Subject: Two-head screwdriving machine for lamp backs

Hello,

We supply assembly equipment to lamp makers and need a benchtop automatic screwdriving machine with two heads and two work stations. Today the screws go in by hand. An operator should load one station while the other keeps working. We expect to sell 150 machines a year.

The first workpiece is a round plastic lamp back, 222 mm across, 13 mm high and 250 g. It takes four M3 x 6 pan-head screws on a 204 mm circle. A notch 8 mm wide in its rim sets the angle. Later work will be heavier, so each station must carry 80 N and each head's vertical slide 3 kg at the bit.

Each head should take no more than 4 s per screw, fetching included, and return to a taught point within 0.1 mm. Torque must be adjustable from 0.3 to 1.5 N m, and the machine must know that each screw is seated. During loading we want 120 mm between the work and the head.

The machine must stay within 2,000 mm wide, 1,200 mm deep and 1,300 mm high, with everything that sticks out or swings, and under 200 kg for our benches. It runs two shifts in a clean, dry hall. Supply is 220 V single phase, 900 W at most, and shop air at 0.4 to 0.6 MPa. The display should turn through at least 50 degrees without tools.

A stop must be within reach of either station. It takes power off the drives and pressure off the air, and no head may sink.

Your usual partners can cast, mould, machine, weld, extrude, form sheet, coat and build electronics, and any catalogue part can be bought.

Regards

---

## What the lamp and the 4 seconds ask for

Each head must reach holes 102 mm from the station's centre, fetch a screw, drive it and return. I plan 3.4 s per screw: 1.2 s to fetch, 0.7 s to the hole, 1.15 s down and driving, 0.35 s up. The hardest moves set the drives:

- Table: 377 mm in 0.7 s at 800 mm/s, which needs 3.5 m/s².
- Head sideways: 307 mm in 0.6 s, 3.7 m/s².
- Head down: 61 mm in 0.25 s at 300 mm/s, 6.4 m/s².

## Stations that don't wait for each other

| Choice | Taken | Rejected, and why |
|---|---|---|
| Front-to-back motion | A table per station under a fixed portal | A gantry over fixed nests: both heads would share this motion, so a head would keep moving over the station being loaded. It would also move about 48 kg, 168 N at 3.5 m/s² |
| Screw supply | Vacuum pickup at a feeder | Blowing through a hose: the screw is about 8.4 mm long over a 5.6 mm head, short enough to risk turning over. Pickup costs 1.2 s, which the cycle can spare |
| Vertical drive | Ball screw, 20 mm lead | A belt at 60 mm a turn: even the motor's 1.2 N m at rest gives 1.2 / 9.55 mm = 126 N, a thin margin over the 87 N needed; the screw gives about 339 N |

Both heads share one beam and one pair of rails. Their inner stops leave the carriages 12 mm apart where they meet the buffers.

## Travel

The bits stand at y = 646. The far holes put the table's centre at 748, and loading puts it at 371. A stroke of 400 covers 361 to 761. Across the machine the holes begin at x = 118 and the feeder presents its screw at 425. The bits cover at least 76 to 460.

## What each axis needs and gets

| Axis | Needs | Gets |
|---|---|---|
| Table (Y) | 17 kg x 3.5 = 60 N | 1.2 N m / 9.55 mm = 125 N |
| Head (X) | 12 kg x 3.7 = 44 N | 125 N |
| Slide (Z) | 5.4 kg x (9.8 + 6.4) = 87 N | 0.7 N m x 2π x 0.9 / 20 mm = about 198 N |

The moving masses are estimates. X and Y use the same drive: a closed-loop stepper, a 20-tooth pulley and a belt 15 wide. Two strands at 110 N pull the pulley with 220 N. The pulley therefore has its own shaft in two flanged bearings, and a coupling passes only torque to the motor. Two 15 mm rails, 90 apart, guide each carriage.

On Z, two angular-contact bearings take the thrust. The screw can run backwards under load, so the motor has a 1.5 N m power-off brake. The slide needs about 53 N x 20 mm / 2π = 0.17 N m.

## Catching and driving a 6 mm screw

The screwdriver is bought with its clutch, 0.2 to 2 N m at 1,000 rpm. Its bit runs through a brass vacuum chamber into a sprung stainless sleeve. The sleeve's 5.7 mm pocket centres the head. At 0.5 bar even the 4.2 mm throat holds 0.7 N, over a hundred times the screw's weight. A floating PTFE ring seals the bit.

A 16 mm cylinder feeds the screwdriver down 50 mm through a spring with 15 mm of float. Z then follows the screw. Once Z has reached its end, a seated screw holds the float 4 mm up from rest, which an inductive sensor reads; a proud screw holds it higher. The clutch gives a second signal.

## Holding the lamp

An acetal nest locates the rim and a tongue enters the notch. Four swing clamps each press with 236 mm² x 0.5 MPa, about 118 N. They lift 8 mm straight before they swing, so the pads don't rub the lamp. Open arms reach z = 417; the raised nozzle stands at 443.

## Frame stiffness

The beam is a closed extrusion 1,102 long and 166 high. With I of about 9 million mm⁴, 240 N at its middle bends it 0.01 mm; its twist under the heads is to be tested. The tables push against the base, not the portal.

The beds stand on three cross tubes of 50 x 25 x 2.5. If one tube took both loaded tables on hinged ends, it would sag about 0.3 mm. The float absorbs that, but the seated reading shifts with it. The tube's slope under the beds, about 0.0005, would also move the lamp some 0.1 mm sideways. What is left of both with three welded tubes is to be worked out before release.

## Pieces and how they are made

At 150 machines a year I avoid moulds and castings. Only the two long profiles justify a die.

| Pieces | Material | Process, and what it asks |
|---|---|---|
| Deck, sides, rear | Steel DC01, 2 mm | Laser, fold, weld, powder |
| Frame sides, cross tubes, bed pads | Steel S235 | Laser or saw, weld; pads faced together afterwards |
| Columns | Steel S235 tube | Saw, mill; key holes in the outer wall |
| Beam, Y beds | Aluminium 6063-T6 | Extrude; rail seats milled in one set-up |
| Carriages, Z plates, brackets, fixture frames | Aluminium 6061-T6 | Mill, mostly anodise; inside corners take a cutter's radius |
| Beam cover, hoods, outriggers | Steel DC01 | Laser, fold, powder |
| Drive shafts | Steel 42CrMo4 | Turn, grind the bearing seat |
| Fixture plates; nests | Phenolic laminate; acetal | Mill; turn |
| Nozzle chamber and gland; sleeve; seal | Brass C360; stainless 303; PTFE | Turn |
| Interface boards | FR4 | Etch and populate |

Motors, rails, screws, belts, chains, cylinders, feeders and controls are bought.

## Lines, assembly and service

Six drag chains carry the moving lines, three for each side. Head wiring climbs inside the column and runs through the beam.

1. Weld the base, face the pads, coat, and fit feet and floor.
2. Bolt down the Y beds on dowels; add saddles, covers and fixtures.
3. Build the portal on the bench, lower it onto the base's dowels, shim and bolt.
4. Hang the Z units on their carriages' dowels; add slides and screwdrivers.
5. Fit feeders, chains and panel.
6. Slide in the wired electrical plate from the rear.

With the hatch off, the plate comes out again after three screws and two harness plugs, with the hatch still on its earth lead. The beam cover drops out once the two lower bridges are off.

## Check against the brief

| Target | Verdict |
|---|---|
| 2,000 x 1,200 x 1,300 mm | Met without guards: about 1,820 with the panel swung out, 1,055 over buttons and regulator, 1,181 over the Z chains. With guards, to be worked out |
| Under 200 kg | Estimated at 150 kg without guards. To be weighed with them |
| 80 N a station, 3 kg a slide | Met by the drives; table sag to be tested |
| 4 s a screw | 3.4 s planned; to be tested |
| Within 0.1 mm | One encoder count is 60 / 4,000 = 0.015 mm; the base's tilt is to be worked out and the whole chain tested |
| 0.3 to 1.5 N m, seated signal | Torque met: 0.2 to 2 N m. Seated signal from sensor and clutch; its threshold is to be tested |
| 120 mm clear at loading | Met: 141 mm in plan from work to screwdriver holder. The screwdriver's cord hangs further forward, but about 500 mm above the work |
| 900 W | Met only if the supplies are at least 77 % efficient, which their data sheets must show: 400 + 150 + 120 = 670 W draws 838 W at an assumed 80 %, and the feeders' 30 W make 868 W. A 600 W motor supply would bring the rated load to 900 W before any losses. At full pace the belt axes need 2 x (60 + 44) N x 0.8 m/s = 166 W of the 400 W, which leaves 234 W for friction, motors and drives; whether they keep their pace on it is to be tested. Draw to be measured |
| Air at 0.4 to 0.6 MPa | Clamp and feed forces are worked at 0.5; to be tested at 0.4 |
| Display turns 50 degrees | Met: 64 |
| Two shifts | Not shown: 16 hours at 3.4 s make about 17,000 cycles a head each day. The life of guides, belts, chains, lines and cylinders is to be worked out for that |
| Stop | A button on each side drops motor power and vents the air. The Z brakes hold, with 1.5 N m against 0.17; how far a slide drops before they close is to be worked out and measured. The feed can sink, which misses the brief until its lock is in and tested |

Weak spots, of which I accept only the wipers; the rest stay open:

- With the air vented, only cylinder friction holds the screwdriver on its 50 mm feed, so it may creep down. The feed cylinder needs a rod lock that springs shut as the air goes; room for its longer body is to be worked out. The clamps also let go.
- The machine has no guards or light curtain. It needs guards that keep hands away from all that moves while one station is loaded and the other works; their size, weight and cut-offs are to be worked out. The model that follows still lacks these and the rod lock; both hold up its release.
- The beam cover runs 1.5 mm behind the heads, so its flatness needs checking; if it rubs, its spacers must be shorter, and its lips too, as they clear the carriages by only 1.5 mm.
- The guide blocks' wipers are the rails' only seals, which suits a clean hall only.
- The right head's hanging lines pass the left head by an estimated 9 mm at the inner stops. They must be watched in motion, and tied closer if they touch.
- Cost has not been worked out, and must be before release.

design.py (build123d, millimetres) builds the pieces and their assembly, and ends with product, the parts list, where each made piece names the folder of its shop programs. Its other words: bodies: what moves as one, the first standing still; joins: how the copies of a body hold; joints: a tree, each at 0 in the pose drawn; stops: copies that meet at the end of a range; couples: gears, screws, belts and cables; springs: their two ends; cables: drawn only; order: each copy with the way it comes from, and how far; show: about six seconds of the product at work; slings: cloth or cord fast to two bodies; carries: the load of its use; yearly: how many are made in a year; spec: the ratings, loads, sizes and flows of such a product; drives: what moves each axis; tools: tool points with their payload. Part 1 of 5:

FILE: design.py
"""Dual-head automatic screwdriving robot: two X-Z heads on one portal, two Y tables, two feeders."""
from contextlib import contextmanager
from functools import cache
from math import copysign, cos, pi, radians, sin, tan

from build123d import *


X, Y, Z = Vector(1, 0, 0), Vector(0, 1, 0), Vector(0, 0, 1)
CUT, BOTH = Mode.SUBTRACT, (-1, 1)


def pm(half, middle=0):
    return (middle - half, middle + half)


def grid(xs, ys, zs):
    """Every point with one of these x, y and z."""
    xs, ys, zs = (v if hasattr(v, "__iter__") else (v,) for v in (xs, ys, zs))
    return [Vector(x, y, z) for x in xs for y in ys for z in zs]


def row(count, pitch, middle=0):
    return [middle + pitch * (k - (count - 1) / 2) for k in range(count)]


def ring(count, radius, z, first=0):
    return [Vector(radius, 0, z).rotate(Axis.Z, first + 360 * k / count) for k in range(count)]


# Screw holes
PITCH = {3: 0.5, 4: 0.7, 5: 0.8, 6: 1, 8: 1.25, 10: 1, 12: 1.75}
CLEAR = {3: 3.4, 4: 4.5, 5: 5.5, 6: 6.6, 8: 9}
SINK = {3: (6.5, 3.5), 4: (8, 4.5), 5: (9.5, 5.5)}
CLINCH_HOLE, CLINCH_BODY = {3: 4.2, 4: 5.4, 5: 6.4}, {3: (6.3, 1.5), 4: (7.9, 2), 5: (8.7, 2)}
RIVET_NUT_HOLE, RIVET_NUT_HEAD = 7, 0.5
DOWEL_SEAT, DOWEL_SLIP, PIN_SEAT, PIN_SLIP, PIN_L, PIN_PROUD = 5.98, 6.1, 3.98, 4.03, 12, 3  # for ISO 2338 dowels of 6 and 4

# Base
SHELL, COVER = 2, 1.5
BASE_X, BASE_DEPTH, FLOOR_Z, DECK_Z, SEAM_X, SHOULDER_R = 550, 950, 30, 196, 520, 6
NOSE = [(0, FLOOR_Z), (0, 63), (-28, 95), (-28, 130), (28, DECK_Z)]
SLOPE = Vector(0, *NOSE[4]) - Vector(0, *NOSE[3])
PANEL = Plane(origin=(0, *NOSE[3]), x_dir=X, z_dir=X.cross(SLOPE))
BUTTONS, BUTTON_HOLE = grid(row(6, 154), 28, 0), 22.3  # IEC 60947-5-1 mounting hole
FAN_Y, FAN_Z, FAN_HOLES = (240, 435), 126, 61.5
SILL, SILL_X = 27, 455  # bottom flanges
FLOOR_SIDE_X, FLOOR_SIDE_Y, FLOOR_END_X, FLOOR_END_Y = 464, row(4, 276, 475), pm(150), (16, 934)
FRAME_T = 8
FRAME_X = BASE_X - SHELL - FRAME_T
TUBE_Y, TUBE_W, TUBE_H, TUBE_WALL, TUBE_R = (110, 520, 825), 25, 50, 2.5, 4
RUNNER_X, RUNNER_Y, RUNNER = 330, (5, BASE_DEPTH - 5), 20
PAD_X, PAD_Y, PAD_STOCK, PAD_T = 66, 8, 3, 2.5
PAD_SLOT = (pm(PIN_SLIP / 2), pm(4.5), (0, PAD_T))
RATING_AT = (-511, NOSE[3][0], 112.5)
FOOT_X, FOOT_Y, FOOT_T = 497, (130, 850), 12
HATCH_X, HATCH_Z, HATCH_SCREW_X, HATCH_SCREW_Z = 358, (48, 152), pm(372), (60, 140)
INLET_AT, INLET_HOLES, EARTH_AT = Vector(-450, BASE_DEPTH, 110), pm(20), Vector(-410, BASE_DEPTH, 70)
HATCH_EARTH, PLATE_EARTH = Vector(130, 0, 100), Vector(180, 822, 0)
REGULATOR_AT, REGULATOR_HOLES, AIR_IN_AT = Vector(490, BASE_DEPTH, 130), pm(28), Vector(410, BASE_DEPTH, 130)

# Portal
COLUMN_W, COLUMN_D, COLUMN_WALL, COLUMN_Y = 45, 90, 2.5, 825
COLUMN_SHIM = 1  # picked from 0.5 to 2 to suit the welded base
PORTAL_X = BASE_X + COLUMN_SHIM
COLUMN_X = PORTAL_X + COLUMN_W / 2
COLUMN_BOLT_Y, COLUMN_BOLT_Z, COLUMN_PIN_Y, COLUMN_PIN_Z, KEY_HOLES = pm(26), (68, 165), pm(33), 48, (13, 18)
COLUMN_NOTCHES = [(pm(w / 2, y), (FLOOR_Z - 8, COLUMN_PIN_Z + 3)) for w, y in zip((DOWEL_SLIP, 8), COLUMN_PIN_Y)]
DUCT_Z, DUCT_D, FEEDER_LEAD_Z, PANEL_LEAD_AT = 100, 40, 55, (-22, 564)
MOTOR_LEAD_AT = (24, 555)
BEAM_Z, BEAM_HALF, BEAM_FACE_Y, BEAM_BACK, BEAM_LIP, BEAM_WALL, BEAM_FLANGE = 659, 83, 826, 44, 22, 3, 6
BEAM_TOP = BEAM_Z + BEAM_HALF
BEAM_PORTS = [(v * s, h) for v, h in ((45, -10), (72, -33)) for s in BOTH]
BEAM_PINS, BEAM_PIN_DEPTH = [(v, -4) for v in pm(60)], 10
BEAM_DUCT, BEAM_DUCT_D, LEAD_HOLE = (854, 611), 23, 7.5
FASCIA_U, FASCIA_V, FASCIA_H = pm(540), pm(69), 45

# Belt axes: u along the travel, v across, h off the bed
BED_T, RAIL_V, RAIL_PITCH, RAIL_SEAT, BLOCK_U, BLOCK_H, BLOCK_HOLES = 8, pm(45), 60, 7.2, pm(32), 24, pm(13)
SHOULDER_V, SHOULDER_W, SHOULDER_H, SEAT_W, SEAT_STOCK = RAIL_V[1] - 7.5, 3, 2.5, 16, 0.5
BLOCK_PINS = grid(BLOCK_U, RAIL_V[1] + 17 + 2, BLOCK_H)  # against the datum faces of two guide blocks
CARRIAGE_U, CARRIAGE_T = 62, 10
CARRIAGE_H = BLOCK_H + CARRIAGE_T
CARRIAGE_SCREWS = grid([u + a for u in BLOCK_U for a in BLOCK_HOLES], [v + a for v in RAIL_V for a in BLOCK_HOLES], CARRIAGE_H)
MOTOR, MOTOR_HOLES, MOTOR_PILOT, MOTOR_FLANGE = 57, pm(23.57), 38.1, 5  # NEMA 23 face
MOTOR_SOCKET = Vector(MOTOR / 2 + 7, 0, -86)
PULLEY_TEETH, BELT_PITCH, BELT_R, BELT_T, BELT_H = 20, 3, 9.2, 1.3, (7, 22)  # HTD 3M
GRIP_U, GRIP_V, GRIP_SCREW_U, GRIP_JAW_U, GRIP_JAW_H, GRIP_H = 3, 23, pm(7), pm(9), (4.5, 26.5), (1, 30.5)
DOG_AT, DOG_V, DOG_U, DOG_SCREW_U, SENSOR_EAR, SENSOR_LEAD, SWITCH_AHEAD = -42, -19.5, 10, pm(5), -20, -38, 5
BUFFER_D, BUFFER_L, BUFFER_H, END_STOP_T, END_STOP_SCREW_U = 15, 20, 14.5, 8, (14, 28)
HOUSING_L, HOUSING_PILOT, HOUSING_WEB, DRIVE_SEAT, BEARING_FLANGE, COUPLING_Z = 58, 2.2, -17.5, 22, 1.5, -51
DRIVE_BEARING_W, DRIVE_FLOAT = 7, 0.3  # F608; end float of the two flanges on the housing
FLANGE_Z = (HOUSING_WEB, HOUSING_PILOT + DRIVE_FLOAT)
SPACER_BORE, SPACER_D, SPACER_L = 8.2, 11, FLANGE_Z[1] - FLANGE_Z[0] - 2 * (DRIVE_BEARING_W - BEARING_FLANGE)
SHAFT_D, SHAFT_Z, SHAFT_SEAT, SHAFT_SEAT_Z = 7.98, (-36, 31), 8.005, (FLANGE_Z[0] - BEARING_FLANGE, FLANGE_Z[1] + BEARING_FLANGE)
TENSION_U, TENSION_V, TENSION_T, IDLER_BEARINGS, AXLE_TOP = -23, pm(6.5), 5, (6, 13.5), 18.6
STROKE, PULLEY_SCREW_H = 400, 1.2
X_MID, X_PULLEY, X_IDLER, X_RAIL, X_RAIL_HOLES = 268, 519, 39, 1080, row(18, RAIL_PITCH)
BRIDGE_U, BRIDGE_PIN_U, BRIDGE_V, BRIDGE_T = pm(15), pm(24), pm(92), 14
TABLE_X, TABLE_Y, Y_ENDS = 220, 531, (45, 945)
Y_MID, Y_PULLEY, Y_IDLER, Y_RAIL, Y_RAIL_HOLES = 561, 170, 890, 580, row(10, RAIL_PITCH)  # the motors hang ahead of the electrical plate
BED_V, BED_WALL, BED_WALL_H, BED_BOLT_V = 68, 3, 15, pm(59)
Y_COVER_V, Y_COVER_H, Y_LIP_H, Y_COVER_SCREW_H = 88, 38.5, 22.5, 30
END_T, END_SCREW_V = 12, pm(48)
END_U = (Y_ENDS[0] + END_T / 2, Y_ENDS[1] - END_T / 2)
CHEEK_SCREW_U, CHEEK_PIN_U, CHEEK_SCREW_V, SEAT_U, SEAT_V, SEAT_H = pm(32), pm(52), 77, pm(45), 97, 44
BED_Z = DECK_Z - SHELL + PAD_T + BED_T
TABLE_Z = BED_Z + SEAT_H

# Fixture, from the middle of its underside
FIXTURE_X, FIXTURE_Y, FIXTURE_T, TOP_Z, TOP_T, TOP_BACK = 145, 165, 10, 343 - TABLE_Z, 12, 214
TOP_FACE = TOP_Z + TOP_T
NOTCH_X, NOTCH_Y = 95, (-90, 20)
WALL_X, WALL_Y, WALL_SCREW_X = 78, pm(124), pm(60)
CLAMP_XY, CLAMP_SCREWS, CLAMP_PORT_X, CLAMP_PORT_Z = 110, [(-12, 12), (12, -12)], 7, (-28, -60)
ARM_Z, ARM_H, ARM_REACH, ARM_SCREW_Y, ROD_D = 18, 26, 54, pm(8), 10
NEST_D, NEST_H, NEST_SEAT, WORK_D, WORK_TOP, NEST_SPIGOT = 250, 14, 10, 222, 23, 30
NEST_SCREWS = ring(3, 60, NEST_SEAT, 90)
STOP_AT, STOP_SCREW_X = Vector(8, -158, TOP_FACE), pm(18)
NEST_POCKET, KEY_W, KEY_DEPTH = WORK_D + 0.2, 8, 3.5
KEY_SLOT = (pm(KEY_W / 2 + 0.3), (-NEST_D / 2 - 10, 8 - WORK_D / 2), (0, NEST_H))
TOW_X, TOW_Y, DISTRIBUTOR_Z, WORK_SCREW_R = 135, pm(10), (7, 18), 102
CLAMP_STRAIGHT, CLAMP_LIFT, CLAMP_SWING, CLAMP_RESERVE = 8, 18, 90, 2  # of its 20 mm stroke 2 are left when the pad meets the work
CAM_PIN, CAM_PIN_L, CAM_PIN_AT = 3, 8, Vector(ROD_D / 2 - 1.2, 0, -10)

# Drag chains: width, thickness, radius, pitch
BIG_CHAIN, SMALL_CHAIN, CHAIN_HOLES, CHAIN_END, CHAIN_WALL = (42, 25, 75, 33), (30, 20, 35, 20), pm(7.5), 12, 1.6
CHAIN_PIN, CHAIN_LAP, X_LINKS, Y_LINKS, Z_LINKS = 17, 7, 20, 25, 11
X_RUNS, Y_RUNS, Z_RUNS = (links * pitch + 2 * (CHAIN_END + CHAIN_PIN) - pi * r for links, (_, _, r, pitch) in ((X_LINKS, BIG_CHAIN), (Y_LINKS, SMALL_CHAIN), (Z_LINKS, BIG_CHAIN)))  # both straight runs
X_CHAIN_Y, X_CHAIN_FIXED = 843, 46
MOTOR_WINDOWS = [((s * (X_PULLEY - 31), s * (BASE_X + 10)), pm(31), (-BEAM_BACK, BEAM_WALL - BEAM_BACK)) for s in BOTH]
CABLE_WINDOW, WINDOW_R = (pm(X_CHAIN_FIXED - 2), (66, BEAM_HALF), (-40.5, -BED_T - 0.5)), 5.5
Y_CHAIN_X, Y_CHAIN_FIXED, DECK_HOLE_Y = 48, 600, 640
Y_CHAIN_BEND, TOW_T = (Y_CHAIN_FIXED + TABLE_Y + CHAIN_END - Y_RUNS) / 2, DECK_Z + 2 * SMALL_CHAIN[2] - TABLE_Z - FIXTURE_T
Z_CHAIN_FIXED, Z_CHAIN_MOVING = 300, 384
Z_CHAIN_BEND = (Z_CHAIN_FIXED + Z_CHAIN_MOVING + Z_RUNS) / 2

# Z unit, from the ball screw's axis at the height of the beam's middle
HEAD_Y, HEAD_X, BACK_Y, HEAD_FRONT, Z_STROKE = 726, 29, (42, 52), -29, 100
Z_FOOT, Z_BEARING, Z_TOP, BACK_MID = (-137, -125), (131, 149), (191, 201), 47
Z_RAIL, Z_RAIL_HOLES, Z_BLOCK_Y, Z_BLOCK_Z, Z_BLOCK_HOLES = 250, row(6, 40), 26, pm(45), pm(12.5)
NUT_Z, NUT_HOLES, Z_BUFFER_Y, RETAINER_HOLES, COUPLING_SCREWS = 53, pm(11.3), 22, pm(12), grid(3, -8, (5, 23))
Z_MID = NUT_Z - Z_STROKE / 2
Z_JOINT_X, Z_PIN_X, Z_JOINT_Z, Z_COVER_Z, HOOD_Y, HOOD_Z = pm(11), pm(23), (-131, 140), row(3, 110), (-10, 64), 196
Z_SENSOR_X, FLAG_T, FLAG_Y, FLAG_Z, Z_LEAD_Z = -22, 4, 22, (-45, -24), 121
FOOT_SEAT, FOOT_SEAT_DEPTH, THRUST_SEAT, THRUST_PROUD, RETAINER_T = 18.98, 7, 22, 0.2, 4
WEB_Y, WEB_SCREW_X, WEB_SCREW_Z, WEB_PIN_Z, NUT_SEAT = 18, pm(12.5), (-7, 3), -15.5, 20
MAST_Y, MAST_T, MAST_SCREW_X, SHELF_X, SHELF_DROP = 76, 2.5, pm(12), pm(9), 18
SHELF_Z = BEAM_HALF + 2 * BIG_CHAIN[2]

# Slide and screwdriver, from the bit's axis at the same height
BIT_X, BIT_Y, SLIDE_X = 220, 646, 8
SLIDE_HALF, SLIDE_Y, SLIDE_Z, SLIDE_MID = 18, (38, 48), (-150, 163), 43
SLIDE_SCREW_X, SLIDE_SCREW_Z = pm(11), (-3, 12)
SLIDE_END_X = pm(8, SLIDE_X - 4)
FEED_RAIL_Z, FEED_RAIL, FEED_RAIL_HOLES, FEED_BLOCK_X, FEED_BLOCK_Z = -45, 180, row(9, 20), pm(7.5), pm(8)
DRIVER_D, HOLDER_Z, HOLDER_H, HOLDER_Y, HOLDER_X, HOLDER_SCREW_X = 36, 8, 19, (22, 28), 28, pm(22.5)
ROD_AT, LUG_SCREW_X, LUG_SCREW_Z, LUG_HALF = (35, 13), 45, pm(13), 20
FEED_STROKE, FLOAT_STROKE, FLOAT_SPRING, BRACKET_T = 50, 15, 40, 8
PISTON_Z, BIT_TIP, POST_T, POST_FOOT = (76, 86), -168, 5, 10
HEIGHT_SENSOR, SHIM_T, FLOAT_PIN = (18, -58), 1.5, 2 * LUG_HALF + FLOAT_STROKE
PUSH_ROD, FEED_PORT_Z, ELBOW = 75, (14, 101), (18, 9)
FLOAT_COIL, SLEEVE_COIL = (11, 1.2, FLOAT_SPRING), (10, 0.8, 11)  # outside, wire, fitted length
POST_Y = HEAD_Y - BIT_Y + MAST_Y + MAST_T + BIG_CHAIN[1] - 2 * BIG_CHAIN[2]
NOZZLE_Z, NOZZLE_D, NOZZLE_SPIGOT, SLEEVE_STROKE, PORT_Z, PORT_X = -160, 18, 12, 5, -5, 8
GLAND_Z, CHAMBER_END, GLAND_BORE, SEAL_Z, SEAL_T, SPIGOT_DEPTH = (-18, -10, 7.8), -37, 6.5, 6, 1.5, 8
SEAL_D, SEAL_BORE, SEAL_ROOM = 9, 5.03, 10
SLEEVE_Z = (-56, -31, -29, GLAND_Z[0] - SLEEVE_STROKE)  # tip, collar, spring seat, top
SLEEVE_MOUTH, SLEEVE_THROAT, SLEEVE_BORE = [(7.3, 0), (5.7, 1.4), (5.7, 3.4)], 4.2, (6, 5.3)  # diameter, height over the tip; for an ISO 7045 M3 pan head
TIE_Z = 260

# Feeder stands
OUTRIGGER_Y, OUTRIGGER_HALF, OUTRIGGER_L, OUTRIGGER_DROP, OUTRIGGER_TIP, OUTRIGGER_T = 640, 113, 260, 102, 16, 2.5
OUTRIGGER_BOLT_Y, OUTRIGGER_BOLT_Z = pm(80), (-80, -24)
RISER_X, RISER_L, RISER_W, RISER_T, RISER_H, RISER_WALL = 618, 345, 210, 6, 84, 8
RISER_SCREW_X, RISER_SCREW_Y, RISER_BOLT_X, RISER_BOLT_Y = row(3, 160), pm(99), (-40, 140), pm(84)
PICKUP_X, DISC_X, FEEDER_FOOT_X, FEEDER_FOOT_Y = 425, 14, pm(137), pm(70)
FEEDER_X, FEEDER_HALF, FEEDER_Z, FEEDER_STEP = (34, 342), 85, (16, 187), (102, 123)
FEEDER_AIR, FEEDER_MAINS, FEEDER_PLUGS = (40, 121), (56, 50), [(-8, 78), (-2, 50)]

# Touch panel
PIVOT_AT, BAR_Z, BAR_H, BAR_L, BAR_TAIL, BAR_TURN, WASHER_GAP = Vector(COLUMN_X, 762, 595), pm(31), 23, 242, 8, -18, 0.6
BRACKET_SCREW_Z, BRACKET_BACK, HINGE_PIN = pm(74), 18, 35
HINGE_TAKE_UP, PANEL_BACK_T = 0.5, 3  # the pin's shoulder stops short, so that its head sets the friction
KNUCKLE_H = BAR_Z[1] - BAR_H / 2
PANEL_W, PANEL_H, PANEL_D, PANEL_TURN, PANEL_TILT, PANEL_SWING = 238, 176, 42, -17, 20, (-30.5, 33.9)
PANEL_CUTOUT, PANEL_SCREW_Y, KNUCKLE_SCREW_X = (192, 138), pm(50), pm(20)
PANEL_BACK = Plane(origin=(0, -34, 0), x_dir=X, z_dir=(0, -cos(radians(PANEL_TILT)), sin(radians(PANEL_TILT))))
PANEL_RISE, PANEL_SCREW_Z, PANEL_CLIP_X, PANEL_CLIP_Y = 10, 10, pm(88), pm(30)
PANEL_NOTCH = 60
PANEL_SOCKET_Y, PANEL_SOCKET_Z, PANEL_PLUG_X, PANEL_PLUG_L, PANEL_JACK_X = -46, 23, (30, -20), 31, pm(12.5)  # D-sub 9

# Electrical plate: place, then length, width and height
PLATE_X, PLATE_FRONT, PLATE_T = 350, 250, 4
PLATE_SCREWS = grid(row(3, 280), BASE_DEPTH, 41)
PLATE_Z = FLOOR_Z + SHELL + RUNNER + PLATE_T
GEAR = {
    "Stepper drive": ([(s * x, 600) for s in BOTH for x in (200, 250, 300)], (34, 104, 69)),
    "Motor supply": ([(-220, 430)], (215, 115, 50)),
    "Logic supply": ([(220, 430)], (159, 97, 30)),
    "Motion controller": ([(0, 430)], (180, 120, 35)),
    "Screwdriver supply": ([(s * 220, 305) for s in BOTH], (120, 60, 45)),
    "Mains filter": ([(-280, 760)], (50, 65, 30)),
    "Valve manifold": ([(272, 765)], (150, 70, 50)),
    "Dump valve": ([(0, 690)], (64, 40, 50)),
    "Vacuum ejector": ([(s * 150, 700) for s in BOTH], (20, 70, 45)),
}
HARNESS_X, HARNESS_Y, HARNESS_SIZE, HARNESS_EARS = 345, 886, (35, 90, 60), grid(-30, pm(51), 0)
HARNESS_WAYS = grid(0, row(7, 12), row(4, 13, 30))
DIN_Y, DIN_SCREW_X = 790, pm(182)
DIN_GEAR = {"Breaker": ([-155], 36, 70), "Contactor": ([-105, -55], 45, 72), "Safety relay": ([0], 45, 72), "Terminal block": ([80], 90, 40)}
BOARD_AT, BOARD_SIZE, BOARD_T, BOARD_HOLE_X, BOARD_HOLE_Y, BOARD_LIFT = [(s * 90, 590) for s in BOTH], (150, 80), 1.6, pm(70), pm(35), 8
SENSOR_PLUGS = ("X home", "X limit", "Y home", "Y limit", "Z home", "height", "clamped", "vacuum", "screw ready")
BOARD_PLUGS = {"supply": (-56, -30), "controller": (-18, -30), "valves": (32, -30), "brake": (55, -30), **{name: (x, 30) for name, x in zip(SENSOR_PLUGS, row(9, 12.5))}}


# Features

def aim(at, way, x=None):
    return Location(Plane(origin=at, x_dir=x, z_dir=way))


def half_turn(s):
    return Rot(0, 0, 90 - 90 * s)


def block(xs, ys, zs, mode=Mode.ADD, r=0, about=Axis.Z):
    """A box between these limits; r rounds its edges along one axis."""
    (x0, x1), (y0, y1), (z0, z1) = sorted(xs), sorted(ys), sorted(zs)
    box = Solid.make_box(x1 - x0, y1 - y0, z1 - z0, Plane((x0, y0, z0)))
    add(box.fillet(r, box.edges().filter_by(about)) if r else box, mode=mode)


def boss(d, points, way, length, mode=Mode.ADD):
    with Locations(*[aim(p, way) for p in points]):
        Cylinder(d / 2, length, align=(Align.CENTER, Align.CENTER, Align.MIN), mode=mode)


def hexagon(flats, at, length, mode=Mode.ADD, way=Z):
    with BuildSketch(Plane(origin=at, z_dir=way)) as sketch:
        RegularPolygon(flats / 2, 6, major_radius=False)
    extrude(sketch.sketch, length, mode=mode)


def drill(d, points, way, depth):
    boss(d, points, way, depth, CUT)


def bevel(d, size, points, way):
    """A lead-in of 45 degrees at the mouths of holes."""
    with Locations(*[aim(p, way) for p in points]):
        Cone(d / 2 + size, d / 2, size, align=(Align.CENTER, Align.CENTER, Align.MIN), mode=CUT)


def tap(m, points, way, depth):
    """Blind threads, drilled three pitches deeper."""
    drill(round(m - PITCH[m], 1), points, way, depth + 3 * PITCH[m])
    drill(m, points, way, depth)


def ream(d, points, way, depth):
    """Blind dowel holes, drilled 1.5 deeper."""
    drill(round(d - 0.2, 1), points, way, depth + 1.5)
    drill(d, points, way, depth)


def counterbore(m, points, way, depth, sink=None):
    drill(CLEAR[m], points, way, depth)
    drill(SINK[m][0], points, way, sink or SINK[m][1])


def countersink(m, points, way, depth):
    drill(CLEAR[m], points, way, depth)
    bevel(CLEAR[m], (2.24 * m - CLEAR[m]) / 2, points, way)


def rivet_seats(points, way, wall):
    """Holes for M5 rivet nuts that lie flush."""
    drill(RIVET_NUT_HOLE, points, way, wall)
    bevel(RIVET_NUT_HOLE, RIVET_NUT_HEAD, points, way)


def outline(points, plane=Plane.XY):
    """A sketch through these corners; a third number rounds a corner."""
    with BuildSketch(plane) as sketch:
        Polygon(*[p[:2] for p in points], align=None)
        for x, y, r in (p for p in points if len(p) > 2 and p[2]):
            fillet(sketch.vertices().sort_by_distance((x, y, 0))[0], r)
    return sketch.sketch


def prism(points, axis, span, mode=Mode.ADD):
    """An outline extruded along x (corners in y, z), y (x, z) or z (x, y)."""
    plane, way = {"x": (Plane.YZ, X), "y": (Plane.XZ, Y), "z": (Plane.XY, Z)}[axis]
    start = Plane(origin=way * min(span), x_dir=plane.x_dir, z_dir=plane.z_dir)
    extrude(outline(points, start), abs(span[1] - span[0]), dir=way, mode=mode)


def mirrored(half):
    return half + [(-p[0], *p[1:]) for p in reversed(half)]


def folded(path, t, axis, span, r=None):
    """Sheet of thickness t on the left of a path, bent at its corners with inner radius r."""
    corners, near, far = [Vector(*p) for p in path], [], []
    runs = [(b - a).normalized() for a, b in zip(corners, corners[1:])]
    for p, a, b in zip(corners, runs[:1] + runs, runs + runs[-1:]):
        q, turn, inner = p + Z.cross(a + b) * (t / (1 + a.dot(b))), a.cross(b).Z, r or t
        radii = (0, 0) if abs(turn) < 1e-6 else (inner + t, inner) if turn > 0 else (inner, inner + t)
        near.append((p.X, p.Y, radii[0]))
        far.append((q.X, q.Y, radii[1]))
    prism(near + far[::-1], axis, span)


def slots(length, width, points, way, along, depth, mode=CUT):
    with BuildSketch(*[Plane(origin=p, x_dir=along, z_dir=way) for p in points]) as sketch:
        SlotOverall(length, width)
    extrude(sketch.sketch, depth, mode=mode)


def turned(profile, mode=Mode.ADD):
    """A profile of (diameter, z), revolved about z."""
    revolve(outline([(p[0] / 2, *p[1:]) for p in profile], Plane.XZ), Axis.Z, mode=mode)


def ears(name, z=0):
    return grid(0, pm(GEAR[name][1][1] / 2 + 6), z)


def axis_ends(middle):
    """Where the dog meets each buffer, with x toward that buffer."""
    return [Pos(middle + DOG_AT + s * (STROKE / 2 + DOG_U), DOG_V, 0) * half_turn(s) for s in BOTH]


def at_ends(middle, *us):
    return [(end * Pos(u, 0, 0)).position for end in axis_ends(middle) for u in us]


def axis_holes(middle, pulley, idler, side=1):
    """Seats of the drive housing, tensioner, end stops and switches in the bed of a belt axis."""
    def placed(points):
        return [p * side for p in points]
    drill(MOTOR_PILOT + 0.1, placed(grid(pulley, 0, 0)), -Z, BED_T)
    counterbore(4, placed(grid([pulley + a for a in MOTOR_HOLES], MOTOR_HOLES, 0)), -Z, BED_T)
    drill(4, placed(grid(idler + copysign(TENSION_U, idler - pulley), TENSION_V, 0)), -Z, BED_T)
    drill(5, placed(at_ends(middle, *(BUFFER_L + u for u in END_STOP_SCREW_U))), -Z, BED_T)
    drill(3, placed(at_ends(middle, SENSOR_EAR - SWITCH_AHEAD)), -Z, BED_T)
    drill(LEAD_HOLE, placed(at_ends(middle, SENSOR_LEAD - SWITCH_AHEAD)), -Z, BED_T)


def rail_seat(stock):
    """Corners in v and h of a rail's seat and datum shoulder; both are milled out of this much stock and left bare."""
    edge, inner = SHOULDER_V + SEAT_W, SHOULDER_V - SHOULDER_W
    return [(edge, 0), (edge, stock)] * bool(stock) + [(SHOULDER_V + stock, stock), (SHOULDER_V + stock, SHOULDER_H), (inner, SHOULDER_H), (inner, 0)]


def carriage_holes():
    """Seats of the guide blocks, belt block and dog in a carriage plate."""
    counterbore(4, CARRIAGE_SCREWS + grid([GRIP_U + u for u in GRIP_SCREW_U], GRIP_V, CARRIAGE_H) + grid([DOG_AT + u for u in DOG_SCREW_U], DOG_V, CARRIAGE_H), -Z, CARRIAGE_T)
    drill(PIN_SEAT, BLOCK_PINS, Z, CARRIAGE_T)
    block(pm(16.8, GRIP_U), (0.5, 17.5), (BLOCK_H, CARRIAGE_H), CUT, 3.5)


# Base

def y_chain_screws(z):
    return grid([x + a for x in pm(Y_CHAIN_X) for a in CHAIN_HOLES], Y_CHAIN_FIXED - CHAIN_END, z)


def make_deck():
    with BuildPart() as deck:
        folded([(BASE_DEPTH, DECK_Z), *NOSE[::-1], (SILL, FLOOR_Z)], SHELL, "x", pm(BASE_X - SHELL))
        edge = SLOPE.length - 2.5
        for s in BOTH:
            corner = [(s * SEAM_X, edge), (s * (BASE_X - SHELL), edge, SHOULDER_R), (s * (BASE_X - SHELL), edge - 20), (s * (BASE_X + 5), edge - 20), (s * (BASE_X + 5), edge + 20), (s * SEAM_X, edge + 20)]
            extrude(outline(corner, PANEL), 20, both=True, mode=CUT)
            block((s * SEAM_X, s * BASE_X), (NOSE[4][0] + 2, BASE_DEPTH), (DECK_Z - 5, DECK_Z), CUT)
        drill(BUTTON_HOLE, [PANEL.from_local_coords(p) for p in BUTTONS], -PANEL.z_dir, SHELL)
        for x in pm(TABLE_X):
            for y in TUBE_Y:
                block(pm(PAD_X + 1.5, x), pm(PAD_Y + 3, y), (DECK_Z - SHELL, DECK_Z), CUT, 2)
            drill(24, [(x - p.Y, p.X, DECK_Z) for p in at_ends(Y_MID, SENSOR_LEAD - SWITCH_AHEAD)], -Z, SHELL)
            block(pm(31, x), (Y_PULLEY - 31, Y_PULLEY + 39), (DECK_Z - SHELL, DECK_Z), CUT, 3)
        drill(CLINCH_HOLE[4], y_chain_screws(DECK_Z) + grid(FLOOR_END_X, FLOOR_END_Y[0], FLOOR_Z + SHELL), -Z, SHELL)
        drill(20, grid(pm(Y_CHAIN_X), DECK_HOLE_Y, DECK_Z), -Z, SHELL)
    return deck.part


def side_panel(s):
    with BuildPart() as side:
        x, low, high, front = s * BASE_X, FLOOR_Z + 6, DECK_Z - 9, NOSE[4][0]
        shoulder = NOSE[3][0] + (high - NOSE[3][1]) * SLOPE.Y / SLOPE.Z
        wall = [(front - 2, FLOOR_Z), (front - 2, low), (BASE_DEPTH - front + 2, low), (BASE_DEPTH - front + 2, FLOOR_Z), (BASE_DEPTH, FLOOR_Z), (BASE_DEPTH, high), (shoulder, high), *NOSE[3::-1]]
        prism(wall, "x", (x, x - s * SHELL))
        folded([(x, high - 5), (x, DECK_Z), (s * (SEAM_X + 0.5), DECK_Z)][::s], SHELL, "y", (front, BASE_DEPTH), SHOULDER_R)
        folded([(s * SILL_X, FLOOR_Z), (x, FLOOR_Z), (x, low + 5)][::s], SHELL, "y", (front, BASE_DEPTH - front))
        drill(10.5, column_bolts(x) + outrigger_bolts(x) + column_pins(x), X * -s, SHELL)
        drill(DUCT_D, grid(x, COLUMN_Y, DUCT_Z), X * -s, SHELL)
        drill(CLINCH_HOLE[4], grid(s * FLOOR_SIDE_X, FLOOR_SIDE_Y, FLOOR_Z), Z, SHELL)
        drill(14, grid(s * FOOT_X, FOOT_Y, FLOOR_Z), Z, SHELL)
        for y in FAN_Y:
            if s < 0:
                drill(66, grid(x, y, FAN_Z), X, SHELL)
                drill(4.5, grid(x, pm(FAN_HOLES / 2, y), pm(FAN_HOLES / 2, FAN_Z)), X, SHELL)
            else:
                slots(64, 5, grid(x, row(9, 11, y), FAN_Z), -X, Z, SHELL)  # air outlet
    return side.part


def make_left_side():
    return side_panel(-1)


def make_right_side():
    return side_panel(1)


def column_bolts(x, y=COLUMN_Y):
    return grid(x, [y + a for a in COLUMN_BOLT_Y], COLUMN_BOLT_Z)


def column_pins(x):
    return grid(x, [COLUMN_Y + a for a in COLUMN_PIN_Y], COLUMN_PIN_Z)


def outrigger_bolts(x, y=OUTRIGGER_Y, z=DECK_Z):
    return grid(x, [y + a for a in OUTRIGGER_BOLT_Y], [z + a for a in OUTRIGGER_BOLT_Z])


def rear_screws():
    return grid(HATCH_SCREW_X, BASE_DEPTH, HATCH_SCREW_Z) + [REGULATOR_AT + X * a for a in REGULATOR_HOLES] + PLATE_SCREWS


def make_rear_panel():
    with BuildPart() as rear:
        y, top = BASE_DEPTH, DECK_Z - SHELL
        folded([(y - SILL, FLOOR_Z), (y, FLOOR_Z), (y, top - SHOULDER_R)], SHELL, "x", pm(BASE_X - SHELL))
        folded([(y, top - 20), (y, top), (y - SILL, top)], SHELL, "x", pm(FRAME_X))
        block(pm(HATCH_X), (y - SHELL, y), HATCH_Z, CUT, 4, Axis.Y)
        block(pm(14, INLET_AT.X), (y - SHELL, y), pm(24, INLET_AT.Z), CUT, 1, Axis.Y)
        drill(CLINCH_HOLE[4], rear_screws(), -Y, SHELL)
        drill(CLINCH_HOLE[3], [INLET_AT + X * a for a in INLET_HOLES], -Y, SHELL)
        drill(4.5, [EARTH_AT], -Y, SHELL)
        drill(20, [AIR_IN_AT], -Y, SHELL)
        drill(CLINCH_HOLE[4], grid(FLOOR_END_X, FLOOR_END_Y[1], FLOOR_Z), Z, SHELL)
    return rear.part


def make_hatch():
    with BuildPart() as hatch:
        block(pm(HATCH_X + 24), (0, COVER), (HATCH_Z[0] - 8, HATCH_Z[1] + 8), r=5, about=Axis.Y)
        block(pm(PLATE_X + 1.5), (0, COVER), (0, PLATE_Z + 1), CUT, 2, Axis.Y)
        drill(4.8, grid(HATCH_SCREW_X, 0, HATCH_SCREW_Z), Y, COVER)
        drill(4.5, [HATCH_EARTH], Y, COVER)
        slots(60, 5, grid(row(16, 14), 0, sum(HATCH_Z) / 2), Y, Z, COVER)
    return hatch.part


def floor_screws(z):
    return grid(pm(FLOOR_SIDE_X), FLOOR_SIDE_Y, z) + grid(FLOOR_END_X, FLOOR_END_Y, z)


def make_floor():
    with BuildPart() as floor:
        block(pm(FLOOR_SIDE_X + 10), (FLOOR_END_Y[0] - 10, FLOOR_END_Y[1] + 10), (-COVER, 0), r=5)
        drill(5.5, floor_screws(0), -Z, COVER)
    return floor.part


def make_frame_side():
    with BuildPart() as frame:
        across = pm(FRAME_T / 2)
        block(across, (90, 880), (FLOOR_Z + 5, DECK_Z - 9), r=3, about=Axis.X)
        for span in ((135, 495), (580, 700)):
            block(across, span, (52, 170), CUT, 8, Axis.X)
        drill(8, column_bolts(across[0]) + outrigger_bolts(across[0]), X, FRAME_T)
        drill(DOWEL_SEAT, column_pins(across[0]), X, FRAME_T)
        drill(DUCT_D, grid(across[0], COLUMN_Y, DUCT_Z), X, FRAME_T)
    return frame.part


def bed_bolts(z):
    return grid([x + v for x in pm(TABLE_X) for v in BED_BOLT_V], 0, z)


def make_cross_tube():
    with BuildPart() as tube:
        block(pm(FRAME_X), pm(TUBE_W / 2), pm(TUBE_H / 2), r=TUBE_R, about=Axis.X)
        block(pm(FRAME_X), pm(TUBE_W / 2 - TUBE_WALL), pm(TUBE_H / 2 - TUBE_WALL), CUT, TUBE_R - TUBE_WALL, Axis.X)
        rivet_seats(bed_bolts(TUBE_H / 2), -Z, TUBE_WALL)
    return tube.part


def make_runner():
    with BuildPart() as runner:
        block(pm(RUNNER / 2), RUNNER_Y, pm(RUNNER / 2), r=2 * COVER, about=Axis.Y)
        block(pm(RUNNER / 2 - COVER), RUNNER_Y, pm(RUNNER / 2 - COVER), CUT, COVER, Axis.Y)
    return runner.part


def make_plate_hook():
    with BuildPart() as hook:
        gap = PLATE_T + 0.3
        prism([(-24, 0), (-3, 0), (-3, gap), (8, gap), (14, gap + 3), (14, gap + 8), (-24, gap + 8, 3)], "x", pm(FRAME_T / 2))
    return hook.part


def make_bed_pad():
    """All six are faced and slotted in one set-up, after welding."""
    with BuildPart() as pad:
        block(pm(PAD_X), pm(PAD_Y), (0, PAD_T), r=2)
        drill(6.6, grid(BED_BOLT_V, 0, 0), Z, PAD_T)
        block(*PAD_SLOT, CUT, 1.9)
    return pad.part


def make_foot_plate():
    with BuildPart() as plate:
        block((-22, FRAME_X - FOOT_X), pm(22), (0, FOOT_T))
        drill(12, grid(0, 0, 0), Z, FOOT_T)
    return plate.part


def harness_places():
    return [Pos(s * HARNESS_X, HARNESS_Y, 0) * half_turn(s) for s in BOTH]


def make_electrical_plate():
    with BuildPart() as plate:
        back = BASE_DEPTH + PLATE_T
        folded([(back, FLOOR_Z + 2 - PLATE_Z), (back, 0), (PLATE_FRONT, 0)], PLATE_T, "x", pm(PLATE_X))
        block(pm(150), (855, 915), (-PLATE_T, 0), CUT, 15)  # to draw it out by
        drill(4.8, [p - Z * PLATE_Z for p in PLATE_SCREWS], Y, PLATE_T)
        drill(4, [(at * Pos(p)).position for at in harness_places() for p in HARNESS_EARS], -Z, PLATE_T)
        drill(4, [Vector(at) + p for name in GEAR for at in GEAR[name][0] for p in ears(name)] + grid(DIN_SCREW_X, DIN_Y, 0) + [PLATE_EARTH], -Z, PLATE_T)
        drill(3, [Vector(at) + p for at in BOARD_AT for p in grid(BOARD_HOLE_X, BOARD_HOLE_Y, 0)], -Z, PLATE_T)
    return plate.part


def make_interface_board():
    with BuildPart() as board:
        block(pm(BOARD_SIZE[0] / 2), pm(BOARD_SIZE[1] / 2), (0, BOARD_T))
        drill(3.2, grid(BOARD_HOLE_X, BOARD_HOLE_Y, 0), Z, BOARD_T)
    return board.part


# Portal

def beam_screws(x, y=0, ports=BEAM_PORTS):
    return [Vector(x, BEAM_FACE_Y - h - y, BEAM_Z + v) for v, h in ports]


def column_slots(s):
    """In the inner wall: two notches that stand on the base's dowels, and a slot for the beam's lower dowel."""
    wall, pin = (-s * COLUMN_W / 2, s * (COLUMN_WALL - COLUMN_W / 2)), beam_screws(0, COLUMN_Y, BEAM_PINS)[0]
    return [(wall, *notch, 3) for notch in COLUMN_NOTCHES] + [(wall, pm(PIN_SLIP / 2, pin.Y), pm(3, pin.Z), 1.9)]


def column(s):
    with BuildPart() as tube:
        half, front, heights = COLUMN_W / 2, -COLUMN_D / 2, (FLOOR_Z, BEAM_TOP - SHELL)
        block(pm(half), pm(COLUMN_D / 2), heights, r=TUBE_R)
        block(pm(half - COLUMN_WALL), pm(COLUMN_D / 2 - COLUMN_WALL), heights, CUT, TUBE_R - COLUMN_WALL)
        inner, outer, out = -s * half, s * half, X * s
        drill(9, column_bolts(inner, 0), out, COLUMN_WALL)
        for *limits, r in column_slots(s):
            block(*limits, CUT, r, Axis.X)
        drill(PIN_SLIP, beam_screws(inner, COLUMN_Y, BEAM_PINS[1:]), out, COLUMN_WALL)
        drill(7, beam_screws(inner, COLUMN_Y), out, COLUMN_WALL)
        drill(DUCT_D, grid(inner, 0, DUCT_Z), out, COLUMN_WALL)
        drill(BEAM_DUCT_D, grid(inner, BEAM_DUCT[0] - COLUMN_Y, BEAM_DUCT[1]), out, COLUMN_WALL)
        drill(KEY_HOLES[1], column_bolts(outer, 0), -out, COLUMN_WALL)  # for the key
        drill(KEY_HOLES[0], beam_screws(outer, COLUMN_Y), -out, COLUMN_WALL)
        drill(20.3, grid(0, front, FEEDER_LEAD_Z), Y, COLUMN_WALL)  # for an M20 gland
        drill(20, grid(inner, *MOTOR_LEAD_AT), out, COLUMN_WALL)
        if s > 0:
            rivet_seats(grid(0, front, [PIVOT_AT.Z + z for z in BRACKET_SCREW_Z]), Y, COLUMN_WALL)
            drill(20, grid(outer, *PANEL_LEAD_AT), -out, COLUMN_WALL)
    return tube.part


def make_left_column():
    return column(-1)


def make_right_column():
    return column(1)


def make_column_cap():
    with BuildPart() as cap:
        block(pm(COLUMN_W / 2), pm(COLUMN_D / 2), (-SHELL, 0), r=TUBE_R)
    return cap.part


def make_column_shim():
    with BuildPart() as shim:
        block(pm(COLUMN_SHIM / 2), pm(COLUMN_D / 2 - TUBE_R), (COLUMN_PIN_Z + 3, DECK_Z - 10), r=2, about=Axis.X)
        drill(10.5, column_bolts(-COLUMN_SHIM / 2, 0), X, COLUMN_SHIM)
        drill(DUCT_D + 2, grid(-COLUMN_SHIM / 2, 0, DUCT_Z), X, COLUMN_SHIM)
    return shim.part


def beam_section(stock=0):
    """Outline and void of the extrusion, in v and h."""
    inner, back, flange = BEAM_HALF - BEAM_WALL, BEAM_WALL - BEAM_BACK, BEAM_HALF - BEAM_FLANGE
    outer = mirrored([(BEAM_HALF, -BEAM_BACK), (BEAM_HALF, BEAM_LIP), (inner, BEAM_LIP), (inner, 0), *rail_seat(stock)])
    void = mirrored([(66, back), (66, -28), (flange, -28), (flange, -BED_T), (51, -BED_T), (51, -16), (39, -16), (39, -BED_T)])
    return outer, void


def make_beam():
    with BuildPart() as beam:
        outer, void = beam_section()
        prism(outer, "x", pm(PORTAL_X))
        prism(void, "x", pm(PORTAL_X), CUT)
        tap(4, grid(X_RAIL_HOLES, RAIL_V, 0), -Z, 10.5)
        drill(4, grid(FASCIA_U, FASCIA_V, 0), -Z, BED_T)
        for s, window in zip(BOTH, MOTOR_WINDOWS):
            axis_holes(X_MID, X_PULLEY, X_IDLER, s)
            block(*window, CUT, WINDOW_R)
            tap(6, [Vector(s * PORTAL_X, v, h) for v, h in BEAM_PORTS], X * -s, 16)
            drill(PIN_SEAT, [Vector(s * PORTAL_X, v, h) for v, h in BEAM_PINS], X * -s, BEAM_PIN_DEPTH)
            with Locations(*[aim((s * (PORTAL_X - BEAM_PIN_DEPTH), v, h), X * -s) for v, h in BEAM_PINS]):
                Cone(1.9, 0, 1.1, align=(Align.CENTER, Align.CENTER, Align.MIN), mode=CUT)  # the drill's point
        drill(4, grid(pm(X_CHAIN_FIXED + CHAIN_END), BEAM_HALF, [BEAM_FACE_Y - X_CHAIN_Y + a for a in CHAIN_HOLES]), -Y, BEAM_FLANGE)
        block(*CABLE_WINDOW, CUT, WINDOW_R, Axis.Y)
    return beam.part


def make_beam_cover():
    with BuildPart() as cover:
        face = FASCIA_H + COVER
        folded([(BEAM_HALF, CARRIAGE_H + 1.5), (BEAM_HALF, face), (-BEAM_HALF, face), (-BEAM_HALF, CARRIAGE_H + 1.5)], COVER, "x", pm(PORTAL_X - 1))
        for s in BOTH:  # the upper lip passes between the spacers: with the two lower bridges out, the cover drops from behind the heads
            block((s * (FASCIA_U[1] - 6), s * PORTAL_X), (BEAM_HALF - 2 * COVER, BEAM_HALF), (CARRIAGE_H, face), CUT)
        drill(4.8, grid(FASCIA_U, FASCIA_V, face), -Z, COVER)
    return cover.part


def make_x_carriage():
    with BuildPart() as plate:
        block(pm(CARRIAGE_U), pm(BRIDGE_V[1] + BRIDGE_T / 2), (BLOCK_H, CARRIAGE_H))
        for u in BOTH:
            for v in BOTH:
                block((u * HEAD_X, u * 80), (v * 68, v * 120), (BLOCK_H, CARRIAGE_H), CUT, 6.5)
        carriage_holes()
        drill(5.5, grid(BRIDGE_U, BRIDGE_V, CARRIAGE_H), -Z, CARRIAGE_T)
        drill(PIN_SEAT, grid(BRIDGE_PIN_U, BRIDGE_V, CARRIAGE_H), -Z, CARRIAGE_T)  # at both ends: the left carriage is the right one upside down
        drill(4, grid(0, BRIDGE_V, CARRIAGE_H), -Z, CARRIAGE_T)
    return plate.part


def make_bridge():
    with BuildPart() as bridge:
        depth = BEAM_FACE_Y - CARRIAGE_H - HEAD_Y - BACK_Y[1]
        block(pm(HEAD_X), pm(BRIDGE_T / 2), (0, depth))
        drill(5.5, grid(BRIDGE_U, 0, 0), Z, depth)
        drill(4.3, grid(BRIDGE_PIN_U, 0, 0), Z, depth)
    return bridge.part


# Belt axes

def make_drive_housing():
    """Two flanged bearings in one bore take the belt's pull off the motor."""
    with BuildPart() as housing:
        block(pm(MOTOR / 2), pm(MOTOR / 2), (-HOUSING_L, 0), r=3)
        boss(MOTOR_PILOT, grid(0, 0, 0), Z, HOUSING_PILOT)
        drill(DRIVE_SEAT, grid(0, 0, HOUSING_PILOT), -Z, HOUSING_PILOT - HOUSING_WEB)
        drill(32, grid(0, 0, -HOUSING_L), Z, HOUSING_L + HOUSING_WEB)
        drill(MOTOR_PILOT + 0.1, grid(0, 0, -HOUSING_L), Z, 2)
        bevel(DRIVE_SEAT, 0.4, grid(0, 0, HOUSING_PILOT), -Z)
        bevel(DRIVE_SEAT, 0.4, grid(0, 0, HOUSING_WEB), Z)
        tap(4, grid(MOTOR_HOLES, MOTOR_HOLES, 0), -Z, 10)
        tap(4, grid(MOTOR_HOLES, MOTOR_HOLES, -HOUSING_L), Z, 10)
        drill(7, [(MOTOR / 2, p.Y, COUPLING_Z + p.Z) for p in COUPLING_SCREWS], -X, MOTOR / 2)  # for the coupling's key
    return housing.part


def shaft_flats():
    off, across, along = (3.5, 16), pm(8), (SHAFT_SEAT_Z[1] + 1.5, SHAFT_Z[1])
    return [(off, across, along), (across, off, along)]


def make_drive_shaft():
    with BuildPart() as shaft:
        d, (low, top), (collar, seat) = SHAFT_D, SHAFT_Z, SHAFT_SEAT_Z
        turned([(0, low), (d - 1, low), (d, low + 0.5), (d, collar - 2), (11, collar - 2), (11, collar), (SHAFT_SEAT, collar), (SHAFT_SEAT, seat), (d, seat), (d, top - 0.4), (d - 0.8, top), (0, top)])
        for limits in shaft_flats():
            block(*limits, CUT)
    return shaft.part


def make_bearing_spacer():
    """Between the inner rings: the second bearing is pressed home on it."""
    with BuildPart() as spacer:
        turned([(SPACER_BORE, 0), (SPACER_D, 0), (SPACER_D, SPACER_L), (SPACER_BORE, SPACER_L)])
    return spacer.part


def make_end_stop():
    with BuildPart() as stop:
        block((0, END_STOP_SCREW_U[1] + 6), pm(6), (0, END_STOP_T))
        block((0, END_STOP_T), pm(6), (0, BUFFER_H + BUFFER_D / 2))
        drill(5.5, grid(END_STOP_SCREW_U, 0, 0), Z, END_STOP_T)
        drill(5, grid(0, 0, BUFFER_H), X, END_STOP_T)
    return stop.part


def make_belt_block():
    with BuildPart() as grip:
        face, back = BELT_R + BELT_T, GRIP_V + 4
        block(pm(13), (face, back), (GRIP_H[0], BLOCK_H))
        block(pm(13), (face, 17), GRIP_H)
        drill(3, grid(GRIP_JAW_U, face, GRIP_JAW_H), Y, back - face)
        tap(4, grid(GRIP_SCREW_U, GRIP_V, BLOCK_H), -Z, 8)
    return grip.part


def make_dog():
    with BuildPart() as dog:
        block(pm(DOG_U), pm(7), (9, BLOCK_H))
        tap(4, grid(DOG_SCREW_U, 0, BLOCK_H), -Z, 8)
    return dog.part


def make_tensioner():
    with BuildPart() as plate:
        block((TENSION_U - 10, 7), pm(13), (0, TENSION_T), r=2)
        slots(11, 4.5, grid(TENSION_U, TENSION_V, 0), Z, X, TENSION_T)
        drill(4, grid(0, 0, 0), Z, TENSION_T)
    return plate.part


def make_idler_axle():
    with BuildPart() as axle:
        seat = IDLER_BEARINGS[0]
        turned([(4.2, TENSION_T), (8, TENSION_T), (8, seat), (6, seat), (6, AXLE_TOP - 0.3), (5.4, AXLE_TOP), (4.2, AXLE_TOP)])
    return axle.part


def bed_section(stock=0):
    return mirrored([(BED_V, -BED_T), (BED_V, BED_WALL_H), (BED_V - BED_WALL, BED_WALL_H), (BED_V - BED_WALL, 0), *rail_seat(stock)])


def make_y_bed():
    with BuildPart() as bed:
        prism(bed_section(), "x", Y_ENDS)
        drill(4, grid([Y_MID + u for u in Y_RAIL_HOLES], RAIL_V, 0), -Z, BED_T)
        drill(6.2, grid(TUBE_Y, BED_BOLT_V, 0), -Z, BED_T)
        drill(PIN_SEAT, grid(TUBE_Y[::2], 0, 0), -Z, BED_T)
        axis_holes(Y_MID, Y_PULLEY, Y_IDLER)
        countersink(4, grid(END_U, END_SCREW_V, -BED_T), Z, BED_T)
    return bed.part


def make_y_end_plate():
    with BuildPart() as plate:
        foot, wing, top = BED_V - BED_WALL - 0.4, Y_COVER_V - SHELL, Y_COVER_H - SHELL
        prism(mirrored([(foot, 0), (foot, Y_LIP_H - 1, 3.5), (wing, Y_LIP_H - 1), (wing, top, 2.5)]), "x", pm(END_T / 2))
        block(pm(END_T / 2), pm(SHOULDER_V + 4), (-10, SHOULDER_H + 1), CUT, 3.5, Axis.X)  # over the rails' shoulders
        tap(4, grid(0, END_SCREW_V, 0), Z, 10)
        for s in BOTH:
            tap(3, grid(0, s * wing, Y_COVER_SCREW_H), Y * -s, 6)
    return plate.part

def make_y_cover():
    with BuildPart() as cover:
        folded([(Y_COVER_V, Y_LIP_H), (Y_COVER_V, Y_COVER_H), (-Y_COVER_V, Y_COVER_H), (-Y_COVER_V, Y_LIP_H)], SHELL, "x", Y_ENDS)
        drill(3.6, grid(END_U, -Y_COVER_V, Y_COVER_SCREW_H), Y, 2 * Y_COVER_V)
    return cover.part


def make_saddle():
    with BuildPart() as saddle:
        block(pm(CARRIAGE_U), pm(Y_COVER_V - 4), (BLOCK_H, CARRIAGE_H))
        carriage_holes()
        counterbore(5, grid(CHEEK_SCREW_U, pm(CHEEK_SCREW_V), CARRIAGE_H), -Z, CARRIAGE_T)
        drill(PIN_SEAT, grid(CHEEK_PIN_U, pm(CHEEK_SCREW_V), CARRIAGE_H), -Z, CARRIAGE_T)
        drill(4, grid(0, pm(CHEEK_SCREW_V), CARRIAGE_H), -Z, CARRIAGE_T)
    return saddle.part


def make_cheek():
    with BuildPart() as cheek:
        inside, groove, upright, outside, low, floor = BED_V + 2, Y_COVER_V - 5, Y_COVER_V + 2, SEAT_V + 7, 10, Y_LIP_H - 3
        prism([(inside, low), (outside, low), (outside, SEAT_H), (upright, SEAT_H), (upright, floor), (groove, floor), (groove, BLOCK_H), (inside, BLOCK_H)], "x", pm(CARRIAGE_U))
        drill(5, grid(CHEEK_SCREW_U, CHEEK_SCREW_V, BLOCK_H), -Z, BLOCK_H - low)
        drill(PIN_SLIP, grid(CHEEK_PIN_U, CHEEK_SCREW_V, BLOCK_H), -Z, BLOCK_H - low)
        tap(6, grid(SEAT_U, SEAT_V, SEAT_H), -Z, 12)
        drill(DOWEL_SEAT, grid(0, SEAT_V, SEAT_H), -Z, SEAT_H - low)
    return cheek.part


# Fixture

def make_fixture_base():
    with BuildPart() as plate:
        block(pm(FIXTURE_X), pm(FIXTURE_Y), (0, FIXTURE_T), r=3)
        drill(6.6, grid(pm(SEAT_V), SEAT_U, 0), Z, FIXTURE_T)
        drill(DOWEL_SLIP, grid(-SEAT_V, 0, 0), Z, FIXTURE_T)
        block(pm(5, SEAT_V), pm(DOWEL_SLIP / 2), (0, FIXTURE_T), CUT, 2.7)
        countersink(5, grid(WALL_SCREW_X, WALL_Y, 0), Z, FIXTURE_T)
        drill(4, grid(pm(TOW_X), TOW_Y, 0) + grid(0, pm(36), 0), Z, FIXTURE_T)
        for s in BOTH:
            block(pm(75), (s * 50, s * 105), (0, FIXTURE_T), CUT, 10)
    return plate.part


def make_fixture_wall():
    with BuildPart() as wall:
        block(pm(WALL_X), pm(5), (FIXTURE_T, TOP_Z))
        tap(5, grid(WALL_SCREW_X, 0, FIXTURE_T), Z, 12)
        tap(5, grid(WALL_SCREW_X, 0, TOP_Z), -Z, 12)
    return wall.part


def clamp_places():
    return [Pos(x, y, TOP_Z) * Rot(0, 0, 180 * (y > 0)) for y in pm(CLAMP_XY) for x in pm(CLAMP_XY)]


def make_fixture_plate():
    with BuildPart() as plate:
        half = [(FIXTURE_X, -FIXTURE_Y, 4), (FIXTURE_X, NOTCH_Y[0], 8), (NOTCH_X, NOTCH_Y[0], 15), (NOTCH_X, NOTCH_Y[1], 15), (FIXTURE_X, NOTCH_Y[1], 8), (FIXTURE_X, TOP_BACK, 4)]
        prism(mirrored(half), "z", (TOP_Z, TOP_FACE))
        drill(16.5, grid(pm(CLAMP_XY), pm(CLAMP_XY), TOP_Z), Z, TOP_T)
        countersink(4, [c.position + Vector(*p, TOP_T) for c in clamp_places() for p in CLAMP_SCREWS], -Z, TOP_T)
        countersink(5, grid(WALL_SCREW_X, WALL_Y, TOP_FACE), -Z, TOP_T)
        drill(NEST_SPIGOT, grid(0, 0, TOP_Z), Z, TOP_T)
        drill(5, [Vector(p.X, p.Y, TOP_Z) for p in NEST_SCREWS], Z, TOP_T)
        drill(3, [STOP_AT + X * x for x in STOP_SCREW_X], -Z, TOP_T)
        slots(50, 12, grid(pm(CLAMP_XY - 5), 168, TOP_Z), Z, Y, TOP_T)
    return plate.part


def make_nest():
    with BuildPart() as nest:
        spigot = NEST_SPIGOT - 0.2
        turned([(0, -5), (spigot - 2, -5), (spigot, -4), (spigot, 0), (NEST_D, 0), (NEST_D, 8), (NEST_D - 10, 8), (NEST_D - 10, NEST_H),
                (NEST_POCKET + 2, NEST_H), (NEST_POCKET, NEST_H - 1), (NEST_POCKET, NEST_SEAT), (0, NEST_SEAT)])
        block(*KEY_SLOT, CUT, 3.5)
        drill(20, grid(0, 0, NEST_SEAT), -Z, NEST_SEAT + 5)
        countersink(5, NEST_SCREWS, -Z, NEST_SEAT)
    return nest.part


def make_work_stop():
    """Its tongue reaches through the nest's rim and keys the notch in the work."""
    with BuildPart() as stop:
        (left, right), tip = pm(KEY_W / 2, -STOP_AT.X), KEY_DEPTH - WORK_D / 2 - STOP_AT.Y
        prism([(-28, -6), (28, -6), (28, 6), (right, 6, 3.5), (right, tip), (left, tip), (left, 6, 3.5), (-28, 6)], "z", (0, 7))
        block((left, right), (tip - 12, tip), (0, NEST_SEAT + KEY_DEPTH))
        countersink(3, grid(STOP_SCREW_X, 0, 7), -Z, 7)
    return stop.part


def make_clamp_arm():
    with BuildPart() as arm:
        prism([(0.5, -13), (14, -13), (14, -6, 3.5), (ARM_REACH + 6, -6, 2), (ARM_REACH + 6, 6, 2), (14, 6, 3.5), (14, 13), (0.5, 13)], "z", (0, ARM_H))
        for span in ((0, 9), (20, ARM_H)):
            block((18, ARM_REACH + 6), pm(6), span, CUT)
        drill(ROD_D, grid(0, 0, 0), Z, ARM_H)
        drill(4, grid(0.5, ARM_SCREW_Y, ARM_H / 2), X, 8)
        drill(3.3, grid(0.5, ARM_SCREW_Y, ARM_H / 2), X, 10.1)
        drill(4, grid(ARM_REACH, 0, 0), Z, ARM_H)
    return arm.part


def make_clamp_cap():
    with BuildPart() as cap:
        block((-10.5, -0.5), pm(13), (0, ARM_H))
        drill(ROD_D, grid(0, 0, 0), Z, ARM_H)
        counterbore(4, grid(-10.5, ARM_SCREW_Y, ARM_H / 2), X, 10, 5)
    return cap.part


def make_tow_plate():
    with BuildPart() as plate:
        reach = TABLE_X - Y_CHAIN_X - TOW_X
        block((-8, reach + SMALL_CHAIN[0] / 2), pm(18), (0, TOW_T), r=2)
        counterbore(4, grid(0, TOW_Y, TOW_T), -Z, TOW_T)
        drill(4, grid([reach + a for a in CHAIN_HOLES], 0, 0), Z, TOW_T)
    return plate.part


# Z unit

def make_z_back_plate():
    with BuildPart() as plate:
        front, back = BACK_Y
        block(pm(HEAD_X), BACK_Y, (Z_FOOT[0], Z_TOP[0]))
        block((7.5, 7.5 + SHOULDER_W), (front - 2, front), pm(Z_RAIL / 2 - 5, Z_MID))  # the rail's datum shoulder
        drill(PIN_SEAT, grid(Z_PIN_X, front, Z_JOINT_Z), Y, back - front)
        drill(PIN_SLIP, grid(BRIDGE_PIN_U, front, BRIDGE_V[1]), Y, back - front)
        ream(PIN_SLIP, grid(Z_PIN_X, BACK_MID, Z_TOP[0]), -Z, PIN_PROUD + 1)
        drill(3, grid(0, front, [Z_MID + z for z in Z_RAIL_HOLES]) + grid(Z_SENSOR_X, front, NUT_Z + SENSOR_EAR), Y, back - front)
        drill(5, grid(BRIDGE_U, front, BRIDGE_V), Y, back - front)
        drill(LEAD_HOLE, grid(Z_SENSOR_X, front, Z_LEAD_Z), Y, back - front)
        counterbore(4, grid(Z_JOINT_X, back, Z_JOINT_Z), -Y, back - front)
        tap(4, grid(Z_JOINT_X, BACK_MID, Z_TOP[0]), -Z, 8)
        for s in BOTH:
            tap(3, grid(s * HEAD_X, BACK_MID, Z_COVER_Z), X * -s, 6)
    return plate.part


def make_z_foot_plate():
    with BuildPart() as plate:
        top = grid(0, 0, Z_FOOT[1])
        prism(mirrored([(HEAD_X, HEAD_FRONT, 2), (HEAD_X, BACK_Y[0])]), "z", Z_FOOT)
        drill(FOOT_SEAT, top, -Z, FOOT_SEAT_DEPTH)
        drill(14, top, -Z, Z_FOOT[1] - Z_FOOT[0])
        bevel(FOOT_SEAT, 0.5, top, -Z)
        drill(4, grid(0, Z_BUFFER_Y, Z_FOOT[0]), Z, Z_FOOT[1] - Z_FOOT[0])
        tap(4, grid(Z_JOINT_X, BACK_Y[0], Z_JOINT_Z[0]), -Y, 8)
        ream(PIN_SLIP, grid(Z_PIN_X, BACK_Y[0], Z_JOINT_Z[0]), -Y, PIN_PROUD + 1)
    return plate.part
